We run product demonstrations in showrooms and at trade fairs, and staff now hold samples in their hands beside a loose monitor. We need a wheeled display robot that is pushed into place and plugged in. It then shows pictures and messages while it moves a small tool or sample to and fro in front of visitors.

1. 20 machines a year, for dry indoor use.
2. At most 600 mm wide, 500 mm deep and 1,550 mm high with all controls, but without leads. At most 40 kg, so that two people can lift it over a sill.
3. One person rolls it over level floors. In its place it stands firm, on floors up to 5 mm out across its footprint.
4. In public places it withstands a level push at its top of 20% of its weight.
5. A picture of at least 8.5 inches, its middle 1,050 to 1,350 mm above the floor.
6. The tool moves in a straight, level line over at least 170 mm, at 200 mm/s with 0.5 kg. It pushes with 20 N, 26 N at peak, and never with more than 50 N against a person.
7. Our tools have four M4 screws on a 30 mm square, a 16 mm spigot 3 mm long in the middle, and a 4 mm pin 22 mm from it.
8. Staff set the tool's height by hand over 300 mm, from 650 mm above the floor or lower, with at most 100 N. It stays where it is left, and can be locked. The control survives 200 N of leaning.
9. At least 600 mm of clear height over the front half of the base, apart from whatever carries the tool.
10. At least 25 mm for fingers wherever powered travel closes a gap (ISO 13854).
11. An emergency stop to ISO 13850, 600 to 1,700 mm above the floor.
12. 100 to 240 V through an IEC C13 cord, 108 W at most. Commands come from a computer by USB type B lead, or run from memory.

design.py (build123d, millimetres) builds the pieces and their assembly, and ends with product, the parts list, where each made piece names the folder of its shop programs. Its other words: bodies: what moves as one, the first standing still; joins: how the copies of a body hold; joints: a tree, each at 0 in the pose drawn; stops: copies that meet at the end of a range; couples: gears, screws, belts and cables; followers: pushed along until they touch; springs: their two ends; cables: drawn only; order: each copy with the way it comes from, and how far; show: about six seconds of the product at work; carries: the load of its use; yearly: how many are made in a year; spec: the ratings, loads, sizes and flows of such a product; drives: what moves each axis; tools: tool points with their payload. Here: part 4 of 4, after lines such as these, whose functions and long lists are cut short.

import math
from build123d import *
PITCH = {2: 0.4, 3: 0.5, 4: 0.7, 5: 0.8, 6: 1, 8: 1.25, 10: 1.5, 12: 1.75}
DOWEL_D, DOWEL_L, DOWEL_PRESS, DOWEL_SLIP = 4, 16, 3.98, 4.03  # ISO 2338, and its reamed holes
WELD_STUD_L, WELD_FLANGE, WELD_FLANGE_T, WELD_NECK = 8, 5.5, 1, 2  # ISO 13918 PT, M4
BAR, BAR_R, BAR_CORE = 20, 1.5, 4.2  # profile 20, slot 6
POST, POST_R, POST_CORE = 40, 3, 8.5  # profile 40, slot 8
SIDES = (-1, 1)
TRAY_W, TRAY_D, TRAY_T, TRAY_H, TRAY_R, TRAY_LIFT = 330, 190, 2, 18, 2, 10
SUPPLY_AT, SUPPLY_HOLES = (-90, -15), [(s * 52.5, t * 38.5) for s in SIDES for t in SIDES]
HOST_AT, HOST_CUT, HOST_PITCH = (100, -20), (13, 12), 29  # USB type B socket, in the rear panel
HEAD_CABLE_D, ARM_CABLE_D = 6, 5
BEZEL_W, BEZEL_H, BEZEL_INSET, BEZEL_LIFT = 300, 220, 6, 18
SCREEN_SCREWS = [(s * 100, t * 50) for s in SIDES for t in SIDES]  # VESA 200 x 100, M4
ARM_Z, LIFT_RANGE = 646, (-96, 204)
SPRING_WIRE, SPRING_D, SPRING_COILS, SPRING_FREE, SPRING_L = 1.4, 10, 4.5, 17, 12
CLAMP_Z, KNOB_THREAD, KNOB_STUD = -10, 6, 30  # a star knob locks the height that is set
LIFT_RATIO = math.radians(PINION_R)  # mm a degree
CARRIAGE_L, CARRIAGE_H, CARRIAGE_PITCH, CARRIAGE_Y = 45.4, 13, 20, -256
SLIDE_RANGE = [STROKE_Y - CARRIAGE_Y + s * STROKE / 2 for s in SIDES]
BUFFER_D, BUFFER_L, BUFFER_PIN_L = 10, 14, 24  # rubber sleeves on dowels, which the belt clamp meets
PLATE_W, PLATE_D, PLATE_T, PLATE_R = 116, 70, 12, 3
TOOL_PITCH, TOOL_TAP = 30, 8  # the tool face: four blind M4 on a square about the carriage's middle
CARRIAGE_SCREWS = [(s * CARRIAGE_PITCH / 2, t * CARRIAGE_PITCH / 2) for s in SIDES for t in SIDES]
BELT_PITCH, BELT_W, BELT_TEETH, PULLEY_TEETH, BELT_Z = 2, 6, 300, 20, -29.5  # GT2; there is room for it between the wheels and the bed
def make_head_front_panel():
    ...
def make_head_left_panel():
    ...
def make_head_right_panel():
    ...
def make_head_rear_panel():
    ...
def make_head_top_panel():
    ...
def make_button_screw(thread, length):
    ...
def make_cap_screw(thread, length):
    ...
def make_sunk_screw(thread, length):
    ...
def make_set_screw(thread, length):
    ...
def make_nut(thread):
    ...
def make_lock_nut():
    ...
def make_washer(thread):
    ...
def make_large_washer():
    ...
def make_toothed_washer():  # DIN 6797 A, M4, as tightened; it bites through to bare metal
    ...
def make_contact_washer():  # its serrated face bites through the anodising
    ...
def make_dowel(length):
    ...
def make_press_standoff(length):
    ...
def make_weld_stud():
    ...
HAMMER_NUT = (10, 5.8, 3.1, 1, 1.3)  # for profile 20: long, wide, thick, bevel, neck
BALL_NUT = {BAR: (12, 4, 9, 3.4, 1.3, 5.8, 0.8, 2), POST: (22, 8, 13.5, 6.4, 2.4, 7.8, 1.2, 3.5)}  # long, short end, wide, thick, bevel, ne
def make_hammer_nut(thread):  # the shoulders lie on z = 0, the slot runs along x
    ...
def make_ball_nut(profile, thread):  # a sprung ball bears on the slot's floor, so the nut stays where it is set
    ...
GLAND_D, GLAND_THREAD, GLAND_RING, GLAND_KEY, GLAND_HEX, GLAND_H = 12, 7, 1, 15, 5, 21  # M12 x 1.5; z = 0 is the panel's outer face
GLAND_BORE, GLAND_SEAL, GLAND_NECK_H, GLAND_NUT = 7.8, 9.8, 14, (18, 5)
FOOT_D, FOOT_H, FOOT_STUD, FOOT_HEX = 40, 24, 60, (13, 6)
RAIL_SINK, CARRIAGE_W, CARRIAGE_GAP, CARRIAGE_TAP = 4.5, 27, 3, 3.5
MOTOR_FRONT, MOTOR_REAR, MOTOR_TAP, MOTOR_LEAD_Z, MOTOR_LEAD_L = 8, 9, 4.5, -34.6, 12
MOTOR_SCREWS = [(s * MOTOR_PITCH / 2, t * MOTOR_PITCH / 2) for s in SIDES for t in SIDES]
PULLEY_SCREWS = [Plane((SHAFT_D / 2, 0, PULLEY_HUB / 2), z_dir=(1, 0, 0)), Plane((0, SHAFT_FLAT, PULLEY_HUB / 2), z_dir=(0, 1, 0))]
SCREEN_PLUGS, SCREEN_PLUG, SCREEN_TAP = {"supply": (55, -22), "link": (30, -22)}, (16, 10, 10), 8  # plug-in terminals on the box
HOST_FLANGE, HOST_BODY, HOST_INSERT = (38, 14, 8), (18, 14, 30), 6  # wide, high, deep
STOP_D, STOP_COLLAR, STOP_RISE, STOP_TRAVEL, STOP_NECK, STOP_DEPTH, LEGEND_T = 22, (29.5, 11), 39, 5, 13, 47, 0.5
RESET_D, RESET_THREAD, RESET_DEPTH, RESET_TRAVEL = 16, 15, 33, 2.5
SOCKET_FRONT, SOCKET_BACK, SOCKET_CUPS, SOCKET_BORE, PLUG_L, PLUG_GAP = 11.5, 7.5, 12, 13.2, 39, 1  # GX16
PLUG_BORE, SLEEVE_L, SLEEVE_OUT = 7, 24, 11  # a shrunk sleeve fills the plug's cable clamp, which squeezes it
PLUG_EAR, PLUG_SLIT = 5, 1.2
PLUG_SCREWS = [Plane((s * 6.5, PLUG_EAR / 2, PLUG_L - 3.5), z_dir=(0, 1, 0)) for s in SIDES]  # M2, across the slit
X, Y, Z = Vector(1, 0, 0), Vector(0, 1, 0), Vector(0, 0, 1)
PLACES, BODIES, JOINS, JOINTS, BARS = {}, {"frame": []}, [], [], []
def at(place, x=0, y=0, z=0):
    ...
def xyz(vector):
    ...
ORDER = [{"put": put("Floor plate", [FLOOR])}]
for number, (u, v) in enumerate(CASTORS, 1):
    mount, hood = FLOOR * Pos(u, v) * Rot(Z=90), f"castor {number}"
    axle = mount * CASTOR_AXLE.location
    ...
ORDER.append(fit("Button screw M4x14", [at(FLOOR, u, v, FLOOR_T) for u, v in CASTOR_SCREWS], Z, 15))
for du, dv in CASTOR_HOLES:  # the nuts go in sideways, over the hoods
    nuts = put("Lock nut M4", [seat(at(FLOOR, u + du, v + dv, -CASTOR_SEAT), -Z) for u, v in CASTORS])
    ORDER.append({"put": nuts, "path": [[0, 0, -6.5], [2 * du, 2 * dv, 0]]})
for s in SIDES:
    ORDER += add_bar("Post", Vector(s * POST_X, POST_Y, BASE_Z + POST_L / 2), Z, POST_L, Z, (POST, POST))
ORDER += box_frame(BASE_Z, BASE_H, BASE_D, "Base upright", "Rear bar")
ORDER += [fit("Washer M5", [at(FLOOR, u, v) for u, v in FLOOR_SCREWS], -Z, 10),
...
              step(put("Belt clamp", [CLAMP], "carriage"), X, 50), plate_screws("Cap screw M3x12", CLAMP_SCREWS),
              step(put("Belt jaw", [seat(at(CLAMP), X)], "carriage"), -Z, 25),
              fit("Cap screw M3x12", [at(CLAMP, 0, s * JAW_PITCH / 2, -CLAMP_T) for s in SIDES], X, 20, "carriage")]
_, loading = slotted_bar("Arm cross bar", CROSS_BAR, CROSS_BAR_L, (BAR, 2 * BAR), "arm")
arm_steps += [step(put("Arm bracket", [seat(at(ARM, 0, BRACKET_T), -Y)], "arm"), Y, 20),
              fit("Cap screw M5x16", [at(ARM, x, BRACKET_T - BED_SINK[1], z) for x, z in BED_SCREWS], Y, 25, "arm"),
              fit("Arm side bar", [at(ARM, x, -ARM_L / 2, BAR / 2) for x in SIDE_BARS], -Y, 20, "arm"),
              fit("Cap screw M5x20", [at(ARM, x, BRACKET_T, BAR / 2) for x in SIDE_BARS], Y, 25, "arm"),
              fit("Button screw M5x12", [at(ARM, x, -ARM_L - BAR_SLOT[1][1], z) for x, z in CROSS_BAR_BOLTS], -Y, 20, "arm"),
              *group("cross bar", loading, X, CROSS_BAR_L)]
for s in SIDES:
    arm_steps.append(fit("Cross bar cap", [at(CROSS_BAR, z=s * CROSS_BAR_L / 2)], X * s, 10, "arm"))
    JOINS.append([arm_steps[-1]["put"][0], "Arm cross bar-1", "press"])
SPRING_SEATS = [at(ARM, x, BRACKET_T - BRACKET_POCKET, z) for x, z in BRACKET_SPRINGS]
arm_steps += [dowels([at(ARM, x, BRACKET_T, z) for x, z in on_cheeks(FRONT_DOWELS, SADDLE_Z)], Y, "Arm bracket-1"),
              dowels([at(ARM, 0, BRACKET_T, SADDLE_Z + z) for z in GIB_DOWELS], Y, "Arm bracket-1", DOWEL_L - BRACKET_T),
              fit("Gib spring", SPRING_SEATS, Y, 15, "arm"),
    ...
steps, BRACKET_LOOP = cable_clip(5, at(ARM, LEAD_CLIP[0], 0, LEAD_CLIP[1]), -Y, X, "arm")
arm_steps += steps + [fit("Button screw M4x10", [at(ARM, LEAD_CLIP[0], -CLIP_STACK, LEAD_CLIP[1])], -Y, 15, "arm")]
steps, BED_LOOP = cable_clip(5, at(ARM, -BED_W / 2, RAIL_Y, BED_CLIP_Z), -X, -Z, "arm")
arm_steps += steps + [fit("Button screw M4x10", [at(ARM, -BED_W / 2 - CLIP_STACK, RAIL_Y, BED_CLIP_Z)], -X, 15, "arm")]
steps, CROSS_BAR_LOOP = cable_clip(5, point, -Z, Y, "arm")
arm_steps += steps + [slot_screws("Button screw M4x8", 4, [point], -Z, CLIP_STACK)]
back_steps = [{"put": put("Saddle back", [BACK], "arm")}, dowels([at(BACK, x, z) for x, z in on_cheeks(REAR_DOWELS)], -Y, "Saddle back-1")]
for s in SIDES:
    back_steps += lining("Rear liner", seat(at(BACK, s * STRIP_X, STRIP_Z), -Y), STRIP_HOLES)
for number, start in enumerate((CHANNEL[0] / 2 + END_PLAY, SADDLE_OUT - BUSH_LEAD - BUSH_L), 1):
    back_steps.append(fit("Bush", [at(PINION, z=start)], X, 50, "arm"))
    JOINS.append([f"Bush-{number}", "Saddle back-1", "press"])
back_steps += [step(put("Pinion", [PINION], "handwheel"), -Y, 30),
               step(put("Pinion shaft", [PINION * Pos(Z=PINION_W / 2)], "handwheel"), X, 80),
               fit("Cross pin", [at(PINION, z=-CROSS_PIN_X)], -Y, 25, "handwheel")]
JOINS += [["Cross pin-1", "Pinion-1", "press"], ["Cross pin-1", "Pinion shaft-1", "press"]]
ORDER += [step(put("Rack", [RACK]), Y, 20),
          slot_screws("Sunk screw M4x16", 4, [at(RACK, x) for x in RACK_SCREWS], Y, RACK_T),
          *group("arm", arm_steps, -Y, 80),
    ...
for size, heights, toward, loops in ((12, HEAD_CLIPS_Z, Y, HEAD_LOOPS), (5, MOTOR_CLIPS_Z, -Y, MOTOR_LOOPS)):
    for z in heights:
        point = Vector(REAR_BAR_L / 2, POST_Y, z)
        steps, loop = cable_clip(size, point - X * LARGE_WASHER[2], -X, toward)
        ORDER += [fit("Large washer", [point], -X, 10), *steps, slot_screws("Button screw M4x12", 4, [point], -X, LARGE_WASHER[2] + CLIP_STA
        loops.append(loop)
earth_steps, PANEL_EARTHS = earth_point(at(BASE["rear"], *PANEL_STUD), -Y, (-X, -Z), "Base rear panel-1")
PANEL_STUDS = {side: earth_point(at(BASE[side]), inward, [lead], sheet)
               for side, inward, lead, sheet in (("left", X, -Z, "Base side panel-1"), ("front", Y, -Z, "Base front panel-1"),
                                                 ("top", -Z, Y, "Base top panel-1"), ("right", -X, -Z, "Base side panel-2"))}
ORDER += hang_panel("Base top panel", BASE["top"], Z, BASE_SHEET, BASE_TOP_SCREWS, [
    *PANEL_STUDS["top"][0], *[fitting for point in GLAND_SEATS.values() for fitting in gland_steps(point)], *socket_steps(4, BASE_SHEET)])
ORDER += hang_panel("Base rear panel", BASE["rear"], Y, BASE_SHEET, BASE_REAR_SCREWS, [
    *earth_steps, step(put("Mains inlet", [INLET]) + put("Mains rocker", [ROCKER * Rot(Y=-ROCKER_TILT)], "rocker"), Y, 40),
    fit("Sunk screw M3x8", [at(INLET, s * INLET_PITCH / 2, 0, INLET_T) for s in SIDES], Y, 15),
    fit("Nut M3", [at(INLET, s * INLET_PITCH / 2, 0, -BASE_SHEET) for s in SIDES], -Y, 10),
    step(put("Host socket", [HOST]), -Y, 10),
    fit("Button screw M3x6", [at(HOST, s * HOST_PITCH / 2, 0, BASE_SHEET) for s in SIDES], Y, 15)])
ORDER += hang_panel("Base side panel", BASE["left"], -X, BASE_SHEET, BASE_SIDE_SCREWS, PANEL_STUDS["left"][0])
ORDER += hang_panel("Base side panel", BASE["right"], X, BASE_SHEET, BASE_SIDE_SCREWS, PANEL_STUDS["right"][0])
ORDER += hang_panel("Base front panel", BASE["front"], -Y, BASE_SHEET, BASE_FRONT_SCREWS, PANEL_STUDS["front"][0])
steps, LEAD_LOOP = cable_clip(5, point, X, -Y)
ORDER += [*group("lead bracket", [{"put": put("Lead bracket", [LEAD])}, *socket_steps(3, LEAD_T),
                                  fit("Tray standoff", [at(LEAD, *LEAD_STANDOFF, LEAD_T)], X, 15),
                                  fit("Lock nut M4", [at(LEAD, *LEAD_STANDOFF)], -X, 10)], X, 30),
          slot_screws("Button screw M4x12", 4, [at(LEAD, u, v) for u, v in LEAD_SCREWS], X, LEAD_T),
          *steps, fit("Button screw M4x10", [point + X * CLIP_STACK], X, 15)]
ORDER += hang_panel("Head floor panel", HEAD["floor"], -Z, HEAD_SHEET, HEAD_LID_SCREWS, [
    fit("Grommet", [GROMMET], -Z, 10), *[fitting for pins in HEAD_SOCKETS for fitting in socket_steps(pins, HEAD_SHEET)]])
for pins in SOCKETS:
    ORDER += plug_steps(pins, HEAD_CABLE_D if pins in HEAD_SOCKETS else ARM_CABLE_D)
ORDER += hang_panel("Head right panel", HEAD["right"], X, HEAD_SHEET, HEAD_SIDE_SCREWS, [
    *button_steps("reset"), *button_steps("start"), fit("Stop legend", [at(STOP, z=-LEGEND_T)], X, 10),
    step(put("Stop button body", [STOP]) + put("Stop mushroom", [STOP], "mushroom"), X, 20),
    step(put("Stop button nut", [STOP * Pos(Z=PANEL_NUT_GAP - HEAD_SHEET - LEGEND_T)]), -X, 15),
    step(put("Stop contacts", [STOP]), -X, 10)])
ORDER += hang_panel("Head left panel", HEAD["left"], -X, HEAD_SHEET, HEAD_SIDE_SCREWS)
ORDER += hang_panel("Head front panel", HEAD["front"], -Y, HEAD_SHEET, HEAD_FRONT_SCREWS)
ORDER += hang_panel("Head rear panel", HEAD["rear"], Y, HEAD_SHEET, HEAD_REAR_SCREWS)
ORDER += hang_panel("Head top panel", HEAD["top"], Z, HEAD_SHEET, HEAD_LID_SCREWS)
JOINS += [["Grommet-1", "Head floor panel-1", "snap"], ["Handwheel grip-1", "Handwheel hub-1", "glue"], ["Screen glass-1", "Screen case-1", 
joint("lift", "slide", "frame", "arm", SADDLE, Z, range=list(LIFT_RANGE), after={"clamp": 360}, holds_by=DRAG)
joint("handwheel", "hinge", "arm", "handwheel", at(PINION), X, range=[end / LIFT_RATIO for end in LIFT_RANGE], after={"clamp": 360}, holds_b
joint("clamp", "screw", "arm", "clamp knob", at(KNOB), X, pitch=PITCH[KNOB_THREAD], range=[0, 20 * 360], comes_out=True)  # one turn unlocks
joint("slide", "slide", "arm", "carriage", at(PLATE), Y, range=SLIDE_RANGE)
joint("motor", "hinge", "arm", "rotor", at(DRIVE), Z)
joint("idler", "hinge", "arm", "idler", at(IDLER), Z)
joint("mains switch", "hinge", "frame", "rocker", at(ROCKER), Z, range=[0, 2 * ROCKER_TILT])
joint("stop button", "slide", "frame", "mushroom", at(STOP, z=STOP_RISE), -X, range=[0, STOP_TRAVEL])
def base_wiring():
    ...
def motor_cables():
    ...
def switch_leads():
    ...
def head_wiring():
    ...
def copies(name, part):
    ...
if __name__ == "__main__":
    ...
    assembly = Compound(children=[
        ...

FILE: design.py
        *copies("Head right panel", make_head_right_panel()),  # Head right panel
        *copies("Head left panel", make_head_left_panel()),  # Head left panel
        *copies("Head front panel", make_head_front_panel()),  # Head front panel
        *copies("Head rear panel", make_head_rear_panel()),  # Head rear panel
        *copies("Head top panel", make_head_top_panel()),  # Head top panel
        *copies("Button screw M3x4", make_button_screw(3, 4)),  # Button screw M3x4
        *copies("Button screw M3x6", make_button_screw(3, 6)),  # Button screw M3x6
        *copies("Button screw M4x6", make_button_screw(4, 6)),  # Button screw M4x6
        *copies("Button screw M4x8", make_button_screw(4, 8)),  # Button screw M4x8
        *copies("Button screw M4x10", make_button_screw(4, 10)),  # Button screw M4x10
        *copies("Button screw M4x12", make_button_screw(4, 12)),  # Button screw M4x12
        *copies("Button screw M4x14", make_button_screw(4, 14)),  # Button screw M4x14
        *copies("Button screw M5x8", make_button_screw(5, 8)),  # Button screw M5x8
        *copies("Button screw M5x10", make_button_screw(5, 10)),  # Button screw M5x10
        *copies("Button screw M5x12", make_button_screw(5, 12)),  # Button screw M5x12
        *copies("Button screw M5x16", make_button_screw(5, 16)),  # Button screw M5x16
        *copies("Button screw M5x22", make_button_screw(5, 22)),  # Button screw M5x22
        *copies("Cap screw M2x5", make_cap_screw(2, 5)),  # Cap screw M2x5
        *copies("Cap screw M2x10", make_cap_screw(2, 10)),  # Cap screw M2x10
        *copies("Cap screw M3x6", make_cap_screw(3, 6)),  # Cap screw M3x6
        *copies("Cap screw M3x8", make_cap_screw(3, 8)),  # Cap screw M3x8
        *copies("Cap screw M3x10", make_cap_screw(3, 10)),  # Cap screw M3x10
        *copies("Cap screw M3x12", make_cap_screw(3, 12)),  # Cap screw M3x12
        *copies("Cap screw M5x16", make_cap_screw(5, 16)),  # Cap screw M5x16
        *copies("Cap screw M5x20", make_cap_screw(5, 20)),  # Cap screw M5x20
        *copies("Cap screw M8x16", make_cap_screw(8, 16)),  # Cap screw M8x16
        *copies("Dowel 4x16", make_dowel(DOWEL_L)),  # Dowel 4x16
        *copies("Dowel 4x24", make_dowel(BUFFER_PIN_L)),  # Dowel 4x24
        *copies("Ball nut M4", make_ball_nut(BAR, 4)),  # Ball nut M4
        *copies("Hammer nut M5", make_hammer_nut(5)),  # Hammer nut M5
        *copies("Nut M3", make_nut(3)),  # Nut M3
        *copies("Nut M4", make_nut(4)),  # Nut M4
        *copies("Nut M10", make_nut(10)),  # Nut M10
        *copies("Post nut M4", make_ball_nut(POST, 4)),  # Post nut M4
        *copies("Post nut M8", make_ball_nut(POST, 8)),  # Post nut M8
        *copies("Earthing nut", make_ball_nut(POST, 4)),  # Earthing nut
        *copies("Press standoff M3x8", make_press_standoff(8)),  # Press standoff M3x8
        *copies("Press standoff M3x18", make_press_standoff(BEZEL_LIFT)),  # Press standoff M3x18
        *copies("Set screw M3x5", make_set_screw(3, 5)),  # Set screw M3x5
        *copies("Set screw M6x20", make_set_screw(6, 20)),  # Set screw M6x20
        *copies("Sunk screw M3x8", make_sunk_screw(3, 8)),  # Sunk screw M3x8
        *copies("Sunk screw M4x16", make_sunk_screw(4, 16)),  # Sunk screw M4x16
        *copies("Washer M3", make_washer(3)),  # Washer M3
        *copies("Washer M4", make_washer(4)),  # Washer M4
        *copies("Toothed washer", make_toothed_washer()),  # Toothed washer
        *copies("Washer M5", make_washer(5)),  # Washer M5
        *copies("Large washer", make_large_washer()),  # Large washer
        *copies("Contact washer", make_contact_washer()),  # Contact washer
        *copies("Lock nut M4", make_lock_nut()),  # Lock nut M4
        *copies("Weld stud", make_weld_stud()),  # Weld stud
    ])


def made(material, finish, *names):
    return {name: {"folder": name.lower().replace(" ", "_"), "material": material, "finish": finish} for name in names}


def bought(what, material, finish, grams, threads=(), **more):
    return {"bought": what, "material": material, "finish": finish, "grams": grams, **({"threads": list(threads)} if threads else {}), **more}


def thread(male, d, start, end, pitch=None):
    return {"male": male, "d": d, "pitch": pitch or PITCH[d], "from": list(start), "to": list(end)}


def ball_nut(profile, size, grams, more=""):
    _, _, _, thick, _, _, rib, _ = BALL_NUT[profile]
    kind = "profile, slot 8" if profile == POST else "profile 20, slot 6"
    return bought(f"T-slot nut for {kind}, M{size}, drop-in with ball, steel{more}", "mild steel", "zinc steel", grams,
                  [thread(False, size, (0, 0, rib), (0, 0, -thick))])


def connector(pins, amps, pin_grams, contact_grams):
    """The pieces of a GX16 socket and its plug."""
    socket = f"GX aviation connector, 16 mm panel socket, {pins} pins, 125 V, {amps} A"
    plug = f"GX aviation plug GX16-{pins}, {pins} contacts, 7 mm cable, 200 V, {amps} A"
    return {f"Socket shell {pins}": bought(socket, "zinc alloy, nickel plated", "nickel", 9.6, [thread(True, 16, (0, 0, 0), (0, 0, SOCKET_FRONT), 1)]),
            f"Socket insert {pins}": bought(socket, "phenolic", "black plastic", 1.2),
            f"Socket pins {pins}": bought(socket, "brass, silver plated", "brass", pin_grams),
            f"Socket nut {pins}": bought(socket, "brass, nickel plated", "nickel", 1.4, [thread(False, 16, (0, 0, 2), (0, 0, 4), 1)]),
            f"Plug body {pins}": bought(plug, "zinc alloy, nickel plated", "nickel", 15.2,
                                        [thread(False, 2, screw.origin - screw.z_dir * (PLUG_EAR + PLUG_SLIT) / 2, screw.origin - screw.z_dir * PLUG_EAR)
                                         for screw in PLUG_SCREWS]),
            f"Plug insert {pins}": bought(plug, "phenolic", "black plastic", 1.5),
            f"Plug contacts {pins}": bought(plug, "brass, silver plated", "brass", contact_grams),
            f"Plug ring {pins}": bought(plug, "zinc alloy, nickel plated", "nickel", 5.8, [thread(False, 16, (0, 0, 3.5), (0, 0, 12.1), 1)])}


def push_button(name, finish):
    return {f"{name} body": bought(BUTTON_UNIT, "stainless steel 304", "stainless steel", 13.7, [thread(True, RESET_D, (0, 0, 0), (0, 0, -RESET_THREAD), 1)]),
            f"{name} button": bought(BUTTON_UNIT, "stainless steel 304", finish, 2.3),
            f"{name} nut": bought(BUTTON_UNIT, "nickel brass", "nickel", 2.4, [thread(False, 16, (0, 0, -2), (0, 0, -5), 1)])}


STANDARDS = {"Button screw": "ISO7380", "Cap screw": "ISO4762", "Sunk screw": "ISO10642", "Set screw": "ISO4026",
             "Nut": "ISO4032", "Lock nut": "ISO10511", "Washer": "ISO7089", "Press standoff": "STANDOFF"}
FOOT_UNIT = "bolt-down levelling foot M10 x 60, rigid steel base 40 with a lug for an M8 anchor, 300 kg"
CASTOR_UNIT = "twin-wheel castor 40, plate 38 x 38, 25 kg"
RAIL_UNIT = "profile rail and carriage miniature 12, long, 250 long, 3.72 kN"
MOTOR_UNIT = "NEMA stepper motor 17, 42 x 40, D shaft 5, 0.42 N m"
SWITCH_UNIT = "subminiature microswitch with lever, roller, 20 x 10, 5 A, solder"
SUPPLY_UNIT = "enclosed power supply 24 V 108 W, 4.5 A, 129 x 97 x 30"
INLET_UNIT = "IEC appliance inlet with switch and fuse, C14, 10 A, screwed"
STOP_UNIT = "emergency stop button 22 mm, 40 mm head, twist release, 2 NC"
BUTTON_UNIT = "panel push button 16 mm, momentary, flush, 3 A"
SCREEN_UNIT = "open-frame LCD panel computer 9.7 inch, 1024 x 768, 24 V 10 W, RS-485, VESA 200 x 100"
GLAND_UNIT = "nylon dome gland M12 x 1.5 with locknut, closed on a 6 mm cable"
KNOB_UNIT = "star knob 32, M6x30 stud, DIN 6336"
SERRATED = ", with serrated shoulders that bite through the anodising"
RING_UNIT = "crimp ring terminal M4, blue, 1.5-2.5 mm2"
WHITE, CREAM, SILVER = "#f4f3ea paint", "#f3e6bd paint", "aluminium"

PIECES = {
    **made("mild steel S235", "dark grey paint", "Floor plate"),
    **made("mild steel S235", "blackened steel", "Foot block", "Front foot sleeve", "Rear foot sleeve"),
    **made("aluminium 6063-T6", SILVER, "Post", "Base upright", "Head upright", "Front bar", "Rear bar", "Head side bar",
           "Corner bracket", "Post gusset", "Arm side bar", "Arm cross bar"),
    **made("steel DC01", WHITE, "Base front panel", "Base side panel", "Base rear panel", "Base top panel"),
    **made("aluminium 5052-H32", CREAM, "Head front panel", "Head left panel", "Head right panel", "Head rear panel",
           "Head top panel", "Head floor panel"),
    **made("galvanised steel DX51D", "zinc steel", "Tray"),
    **made("FR4", "green", "Control board"),
    **made("aluminium 5052-H32", SILVER, "Display chassis", "Lead bracket", "Idler bracket", "Switch plate"),
    **made("aluminium 5052-H32", "#55544a paint", "Bezel"),
    **made("aluminium 5052-H32", "black paint", "Motor bracket"),
    **made("aluminium 6061-T6", SILVER, "Arm bracket", "Saddle back", "Plain cheek", "Clamp cheek", "Handwheel hub", "Bed",
           "Idler", "Belt clamp", "Belt jaw", "Switch cam"),
    **made("aluminium 6061-T6", "black anodised", "Tool plate"),
    **made("acetal (POM)", "white plastic", "Liner", "Clamp liner", "Rear liner", "Gib"),
    **made("spring steel", "zinc steel", "Gib spring"),
    **made("steel C45", "blackened steel", "Rack", "Pinion"),
    **made("brass C360", "brass", "Clamp shoe", "Handwheel cap"),
    **made("alloy steel 42CrMo4", "zinc steel", "Pinion shaft"),  # both from bar that is sold hardened and tempered
    **made("alloy steel 42CrMo4", "blackened steel", "Idler axle"),
    **made("rubber NBR", "black rubber", "Handwheel grip", "Buffer"),
    **{name: {"bought": f"{code} {name.split()[-1]}", "finish": "zinc steel"}
       for name in PLACES for kind, code in STANDARDS.items() if name.startswith(kind + " M")},
    "Lift stop": {"bought": "ISO4762 M8x10", "finish": "zinc steel"},
    "Clinch nut": {"bought": "CLINCH M4"},
    "Earth stud": {"bought": "STUD M4x12"},
    **{f"Dowel {DOWEL_D}x{length}": {"bought": f"ISO2338 {DOWEL_D}x{length}"} for length in (DOWEL_L, BUFFER_PIN_L)},
    "Bearing inner ring": {"bought": "BEARING 683"},
    "Bearing outer ring": {"bought": "BEARING 683"},
    "Axle clip": {"bought": "DIN6799 2.3"},
    "Ball nut M4": ball_nut(BAR, 4, 2.5),
    "Post nut M4": ball_nut(POST, 4, 14.7),
    "Post nut M8": ball_nut(POST, 8, 12.6, SERRATED),
    "Earthing nut": ball_nut(POST, 4, 14.7, SERRATED),
    "Hammer nut M5": bought("hammer nut for profile 20, slot 6, M5, steel" + SERRATED, "mild steel", "zinc steel", 1.0,
                            [thread(False, 5, (0, 0, HAMMER_NUT[4]), (0, 0, -HAMMER_NUT[2]))]),
    "Contact washer": bought("serrated contact washer NF E 25-511 L, M4, toothed for earthing", "spring steel", "zinc steel", 1.3),
    "Bush": bought("wrapped composite bush 12 x 14 x 15", "mild steel strip with sintered bronze and PTFE lining", "tin-plated steel", 4.59),
    "Cross pin": bought("slotted spring pin ISO 8752 3 x 14, heavy duty, 6.32 kN", "spring steel", "oiled spring steel", 0.46, flexible=True),
    "Clamp knob": bought(KNOB_UNIT, "pa6, glass-filled", "black plastic", 9),
    "Clamp stud": bought(KNOB_UNIT, "zinc steel", "zinc steel", 9.2, [thread(True, KNOB_THREAD, (0, 0, 0), (0, 0, -KNOB_STUD))]),
    "End cap": bought("end cap for profile 20 x 20, slot 6", "pa6", "light grey plastic", 1.6),
    "Cross bar cap": bought("end cap for profile 20 x 40, slot 6", "pa6", "light grey plastic", 3.2),
    "Tray standoff": bought("male-female hexagon standoff M4 x 10 + 8, 7 across flats, brass", "brass", "brass", 3.6,
                            [thread(True, 4, (0, 0, 0), (0, 0, -8)), thread(False, 4, (0, 0, TRAY_LIFT), (0, 0, TRAY_LIFT - 8))]),
    "Toothed washer": bought("external tooth lock washer DIN 6797 A, M4", "spring steel", "zinc steel", 0.13),
    "Large washer": bought("large or penny washer ISO7093 M4, 12 x 1, zinc steel", "mild steel", "zinc steel", 0.77),
    "Weld stud": bought("weld stud M4 x 8, ISO 13918 PT, steel 4.8, copper plated", "mild steel S235", "copper plated steel", 0.73,
                        [thread(True, 4, (0, 0, WELD_NECK), (0, 0, WELD_STUD_L))]),
    "Cable clip 5": bought("nylon P-clip 5 mm, 10 wide, M4, black", "pa6", "black plastic", 0.6, flexible=True),
    "Cable clip 12": bought("nylon P-clip 12 mm, 10 wide, M4, black", "pa6", "black plastic", 0.95, flexible=True),
    "Grommet": bought("nylon snap-in grommet for a 38 mm hole, bore 35", "pa6", "black plastic", 2.2, flexible=True),
    "Gland body": bought(GLAND_UNIT, "pa6", "light grey plastic", 1.7,
                         [thread(True, GLAND_D, (0, 0, start), (0, 0, end), 1.5) for start, end in ((GLAND_RING, -GLAND_THREAD), (GLAND_HEX, GLAND_NECK_H))]),
    "Gland ring": bought(GLAND_UNIT, "rubber", "black rubber", 0.07),
    "Gland seal": bought(GLAND_UNIT, "rubber", "black rubber", 0.6),
    "Gland dome": bought(GLAND_UNIT, "pa6", "light grey plastic", 1.4, [thread(False, GLAND_D, (0, 0, GLAND_HEX + 1), (0, 0, GLAND_NECK_H), 1.5)]),
    "Gland nut": bought(GLAND_UNIT, "pa6", "light grey plastic", 1, [thread(False, GLAND_D, (0, 0, 0), (0, 0, GLAND_NUT[1]), 1.5)]),
    **{f"Cable sleeve {d}": bought(f"adhesive-lined heat-shrink sleeve, {SLEEVE_L} long, {PLUG_BORE} across when shrunk on a {d} mm cable",
                                   "polyolefin elastomer", "black rubber", grams) for d, grams in ((ARM_CABLE_D, 0.5), (HEAD_CABLE_D, 0.3))},
    "Ring terminal": bought(RING_UNIT, "copper, tinned", "tin", 0.74),
    "Ring sleeve": bought(RING_UNIT, "pvc", "blue plastic", 0.09),
    "Foot stud": bought(FOOT_UNIT, "zinc steel", "zinc steel", 56, [thread(True, 10, (0, 0, 0), (0, 0, FOOT_STUD))]),
    "Foot base": bought(FOOT_UNIT, "mild steel", "blackened steel", 117),
    "Castor mount": bought(CASTOR_UNIT, "zinc steel", "zinc steel", 43.7),
    "Castor hood": bought(CASTOR_UNIT, "pa6", "black plastic", 17.2),
    "Castor left wheel": bought(CASTOR_UNIT, "pa6", "grey plastic", 8.7),
    "Castor right wheel": bought(CASTOR_UNIT, "pa6", "grey plastic", 8.7),
    "Rail": bought(RAIL_UNIT, "bearing steel", "ground steel", 162),
    "Carriage": bought(RAIL_UNIT, "bearing steel", "ground steel", 54,
                       [thread(False, 3, (x, y, CARRIAGE_H), (x, y, CARRIAGE_H - CARRIAGE_TAP)) for x, y in CARRIAGE_SCREWS]),
    "Motor caps": bought(MOTOR_UNIT, "die-cast aluminium", "aluminium", 53.2,
                         [thread(False, 3, (x, y, 0), (x, y, -MOTOR_TAP)) for x, y in MOTOR_SCREWS]),
    "Motor stator": bought(MOTOR_UNIT, "laminated steel", "black paint", 222.6),
    "Motor leads": bought(MOTOR_UNIT, "copper wire in pvc", "black plastic", 0.3),
    "Motor shaft": bought(MOTOR_UNIT, "stainless steel 303", "ground steel", 4.1),
    "Pulley": bought("timing pulley GT2, 20 teeth, 6 mm belt, bore 5", "aluminium 6061", "aluminium", 6,
                     [thread(False, 3, screw.origin, screw.origin + screw.z_dir * 5.5) for screw in PULLEY_SCREWS]),
    "Belt": bought("timing belt round-tooth 2 mm, 6 wide, endless, 600 long, 300 teeth", "rubber", "black rubber", 4.4, flexible=True),
    "Limit switch": bought(SWITCH_UNIT, "pbt", "black plastic", 1.3),
    "Switch terminals": bought(SWITCH_UNIT, "brass", "silver-plated", 0.28),
    "Switch lever": bought(SWITCH_UNIT, "stainless steel 301", "stainless steel", 0.25),
    "Power supply": bought(SUPPLY_UNIT, "aluminium", "aluminium", 340, [thread(False, 3, (x, y, 0), (x, y, 2)) for x, y in SUPPLY_HOLES]),
    "Terminal cover": bought(SUPPLY_UNIT, "pc", "clear", 2),
    "Stepper driver": bought("chopper stepper driver 24 V, 4 A, plug-in terminals, 96 x 56 x 33", "aluminium", "black paint", 200),
    "Screen case": bought(SCREEN_UNIT, "galvanised steel", "black paint", 620, [thread(False, 4, (u, v, 0), (u, v, SCREEN_TAP)) for u, v in SCREEN_SCREWS]),
    "Screen glass": bought(SCREEN_UNIT, "glass", "#77796f plastic", 118),
    "Mains inlet": bought(INLET_UNIT, "pa6", "black plastic", 28),
    "Mains rocker": bought(INLET_UNIT, "pc", "red plastic", 1.5),
    "Stop button body": bought(STOP_UNIT, "pa6", "black plastic", 14, [thread(True, STOP_D, (0, 0, -STOP_NECK), (0, 0, -0.5), 1.5)]),
    "Stop mushroom": bought(STOP_UNIT, "pa6", "red plastic", 14),
    "Stop button nut": bought(STOP_UNIT, "pa6", "grey plastic", 4, [thread(False, STOP_D, (0, 0, -8), (0, 0, -2), 1.5)]),
    "Stop contacts": bought(STOP_UNIT, "pa6", "grey plastic", 28),
    "Stop legend": bought("yellow legend disc 60 mm for a 22 mm stop button", "pvc", "yellow plastic", 1.7),
    **push_button("Reset", "blue paint"),
    **push_button("Start", "green paint"),
    "Host socket": bought("USB 2.0 type B panel socket with lead, 5 V, two M3 inserts at 29", "pvc", "black plastic", 14,
                          [thread(False, 3, (s * HOST_PITCH / 2, 0, 0), (s * HOST_PITCH / 2, 0, -HOST_INSERT)) for s in SIDES]),
    **connector(3, 7, 1.36, 1.2),
    **connector(4, 5, 1.02, 1.11),
    **connector(5, 5, 1.28, 1.39),
    **connector(6, 5, 0.68, 0.88),
    **connector(8, 5, 0.91, 1.18),
}

product = {
    "name": "Display robot with a slide arm",
    "yearly": 20,
    "pieces": PIECES,
    "bodies": BODIES,
    "joins": JOINS,  # the glue is retaining compound in the idler, contact cement under the grip, and the tape on which the screen's glass comes
    "joints": JOINTS,

    "stops": [{"joint": "lift", "at": LIFT_RANGE[0], "between": ["Plain cheek-1", "Lift stop-1"]},
              {"joint": "lift", "at": LIFT_RANGE[1], "between": ["Plain cheek-1", "Lift stop-2"]},
              {"joint": "slide", "at": SLIDE_RANGE[0], "between": ["Belt clamp-1", "Buffer-1"]},
              {"joint": "slide", "at": SLIDE_RANGE[1], "between": ["Belt clamp-1", "Buffer-2"]}],
    "couples": [{"follows": "lift", "drive": "handwheel", "ratio": LIFT_RATIO, "between": ["Rack-1", "Pinion-1"]},
                {"follows": "motor", "drive": "slide", "ratio": 360 / (PULLEY_TEETH * BELT_PITCH), "between": ["Pulley-1", "Belt jaw-1"], "belt": "Belt-1"},
                {"follows": "idler", "drive": "motor", "between": ["Idler-1", "Pulley-1"], "belt": "Belt-1"}],
    "followers": [{"joint": "front switch", "between": ["Switch lever-1", "Switch cam-1"], "toward": -1},
                  {"joint": "rear switch", "between": ["Switch lever-2", "Switch cam-1"], "toward": -1}],
    "springs": [{"copy": f"Gib spring-{number}", "from": ["arm", xyz(point)], "to": ["arm", xyz(point + Y * SPRING_L)]}
                for number, point in enumerate(SPRING_SEATS, 1)],
    # The driver is set to 0.8 A of the motor's 1.7 A: it pulls 22 N at 200 mm a second and stalls at 31 N, which a hand can stop.
    "drives": [{"joint": "slide", "by": ["Motor caps-1", "Motor shaft-1"], "rated": 20, "peak": 26, "speed": 200, "brake": False}],
    "tools": [{"on": "Tool plate-1", "at": xyz(at(PLATE, z=PLATE_T)), "payload_kg": 0.5}],
    "carries": [{"on": ["Tool plate-1"], "newtons": 5}],
    # Mains, 100 to 240 V, 1.3 A: C14 inlet, its T2A fuse and two-pole switch, power supply. It stays in the base.
    # Earth: from the inlet to the rear panel and the tray, and from the tray a lead each to the supply, both posts and the other four panels;
    #   serrated slot nuts and the bare brackets carry it on from the posts to every bar.
    # 24 V, 4.5 A, from the power supply to the control board, which fuses it at 3 A and gives
    #   24 V, 0.5 A through the stop relay and an inrush resistor to the stepper driver, which feeds the motor by the 4-pin plug on the base;
    #   24 V, 0.4 A and RS-485 by the 5-pin plug to the screen;
    #   5 V, 0.5 A for its own chips, the driver's step inputs, the push buttons and the limit switches.
    # The screen's own computer plays the pages and films in its memory; the link chooses among them and sends text.
    # Commands: a computer at the USB socket sends messages and moves, or stores them; the start button runs what is stored.
    # Stop: both contacts of the mushroom come down by the 6-pin plug and a cable of their own, so a pulled plug stops it too.
    #   One drops the relay, the other cuts the 5 V of the driver's step inputs. The controller reads both,
    #   and pulls the relay in again only when both had dropped and the reset button is pressed and let go; that moves nothing.
    # The 8-pin plug brings the start and reset buttons, and the limit switches from the 3-pin plug, to the controller's inputs.
    # Each plug clamps its cable's sleeve; glands hold the head's cables at the base, and a clip holds each end of the coiled lead.
    "cables": [*base_wiring(), *motor_cables(), *switch_leads(), *head_wiring()],
    "order": ORDER,
    "show": [{"move": {"start": RESET_TRAVEL}, "seconds": 0.2}, {"move": {"start": 0}, "seconds": 0.2}, {"light": True, "seconds": 0.3},
             {"move": {"slide": 178}, "seconds": 1}, {"move": {"slide": -4}, "seconds": 1},
             {"move": {"clamp": 360}, "seconds": 0.4}, {"move": {"handwheel": 1080}, "seconds": 1.6}, {"move": {"clamp": 0}, "seconds": 0.4},
             {"move": {"slide": 178}, "seconds": 1}, {"move": {"slide": 0}, "seconds": 1}],
    "spec": {"size": [None, None, 1390], "grams": 32000, "volts": 100, "watts": 108, "mates": [["Tool plate-1", f"holes {TOOL_PITCH}"]],
             "work": [{"drive": "handwheel", "by": "hand", "out": "lift", "travel": LIFT_RANGE[1] - LIFT_RANGE[0], "newtons": 50}],
             "loads": [{"on": "Handwheel hub-1", "newtons": 200, "way": [0, 0, -1]}]},
}
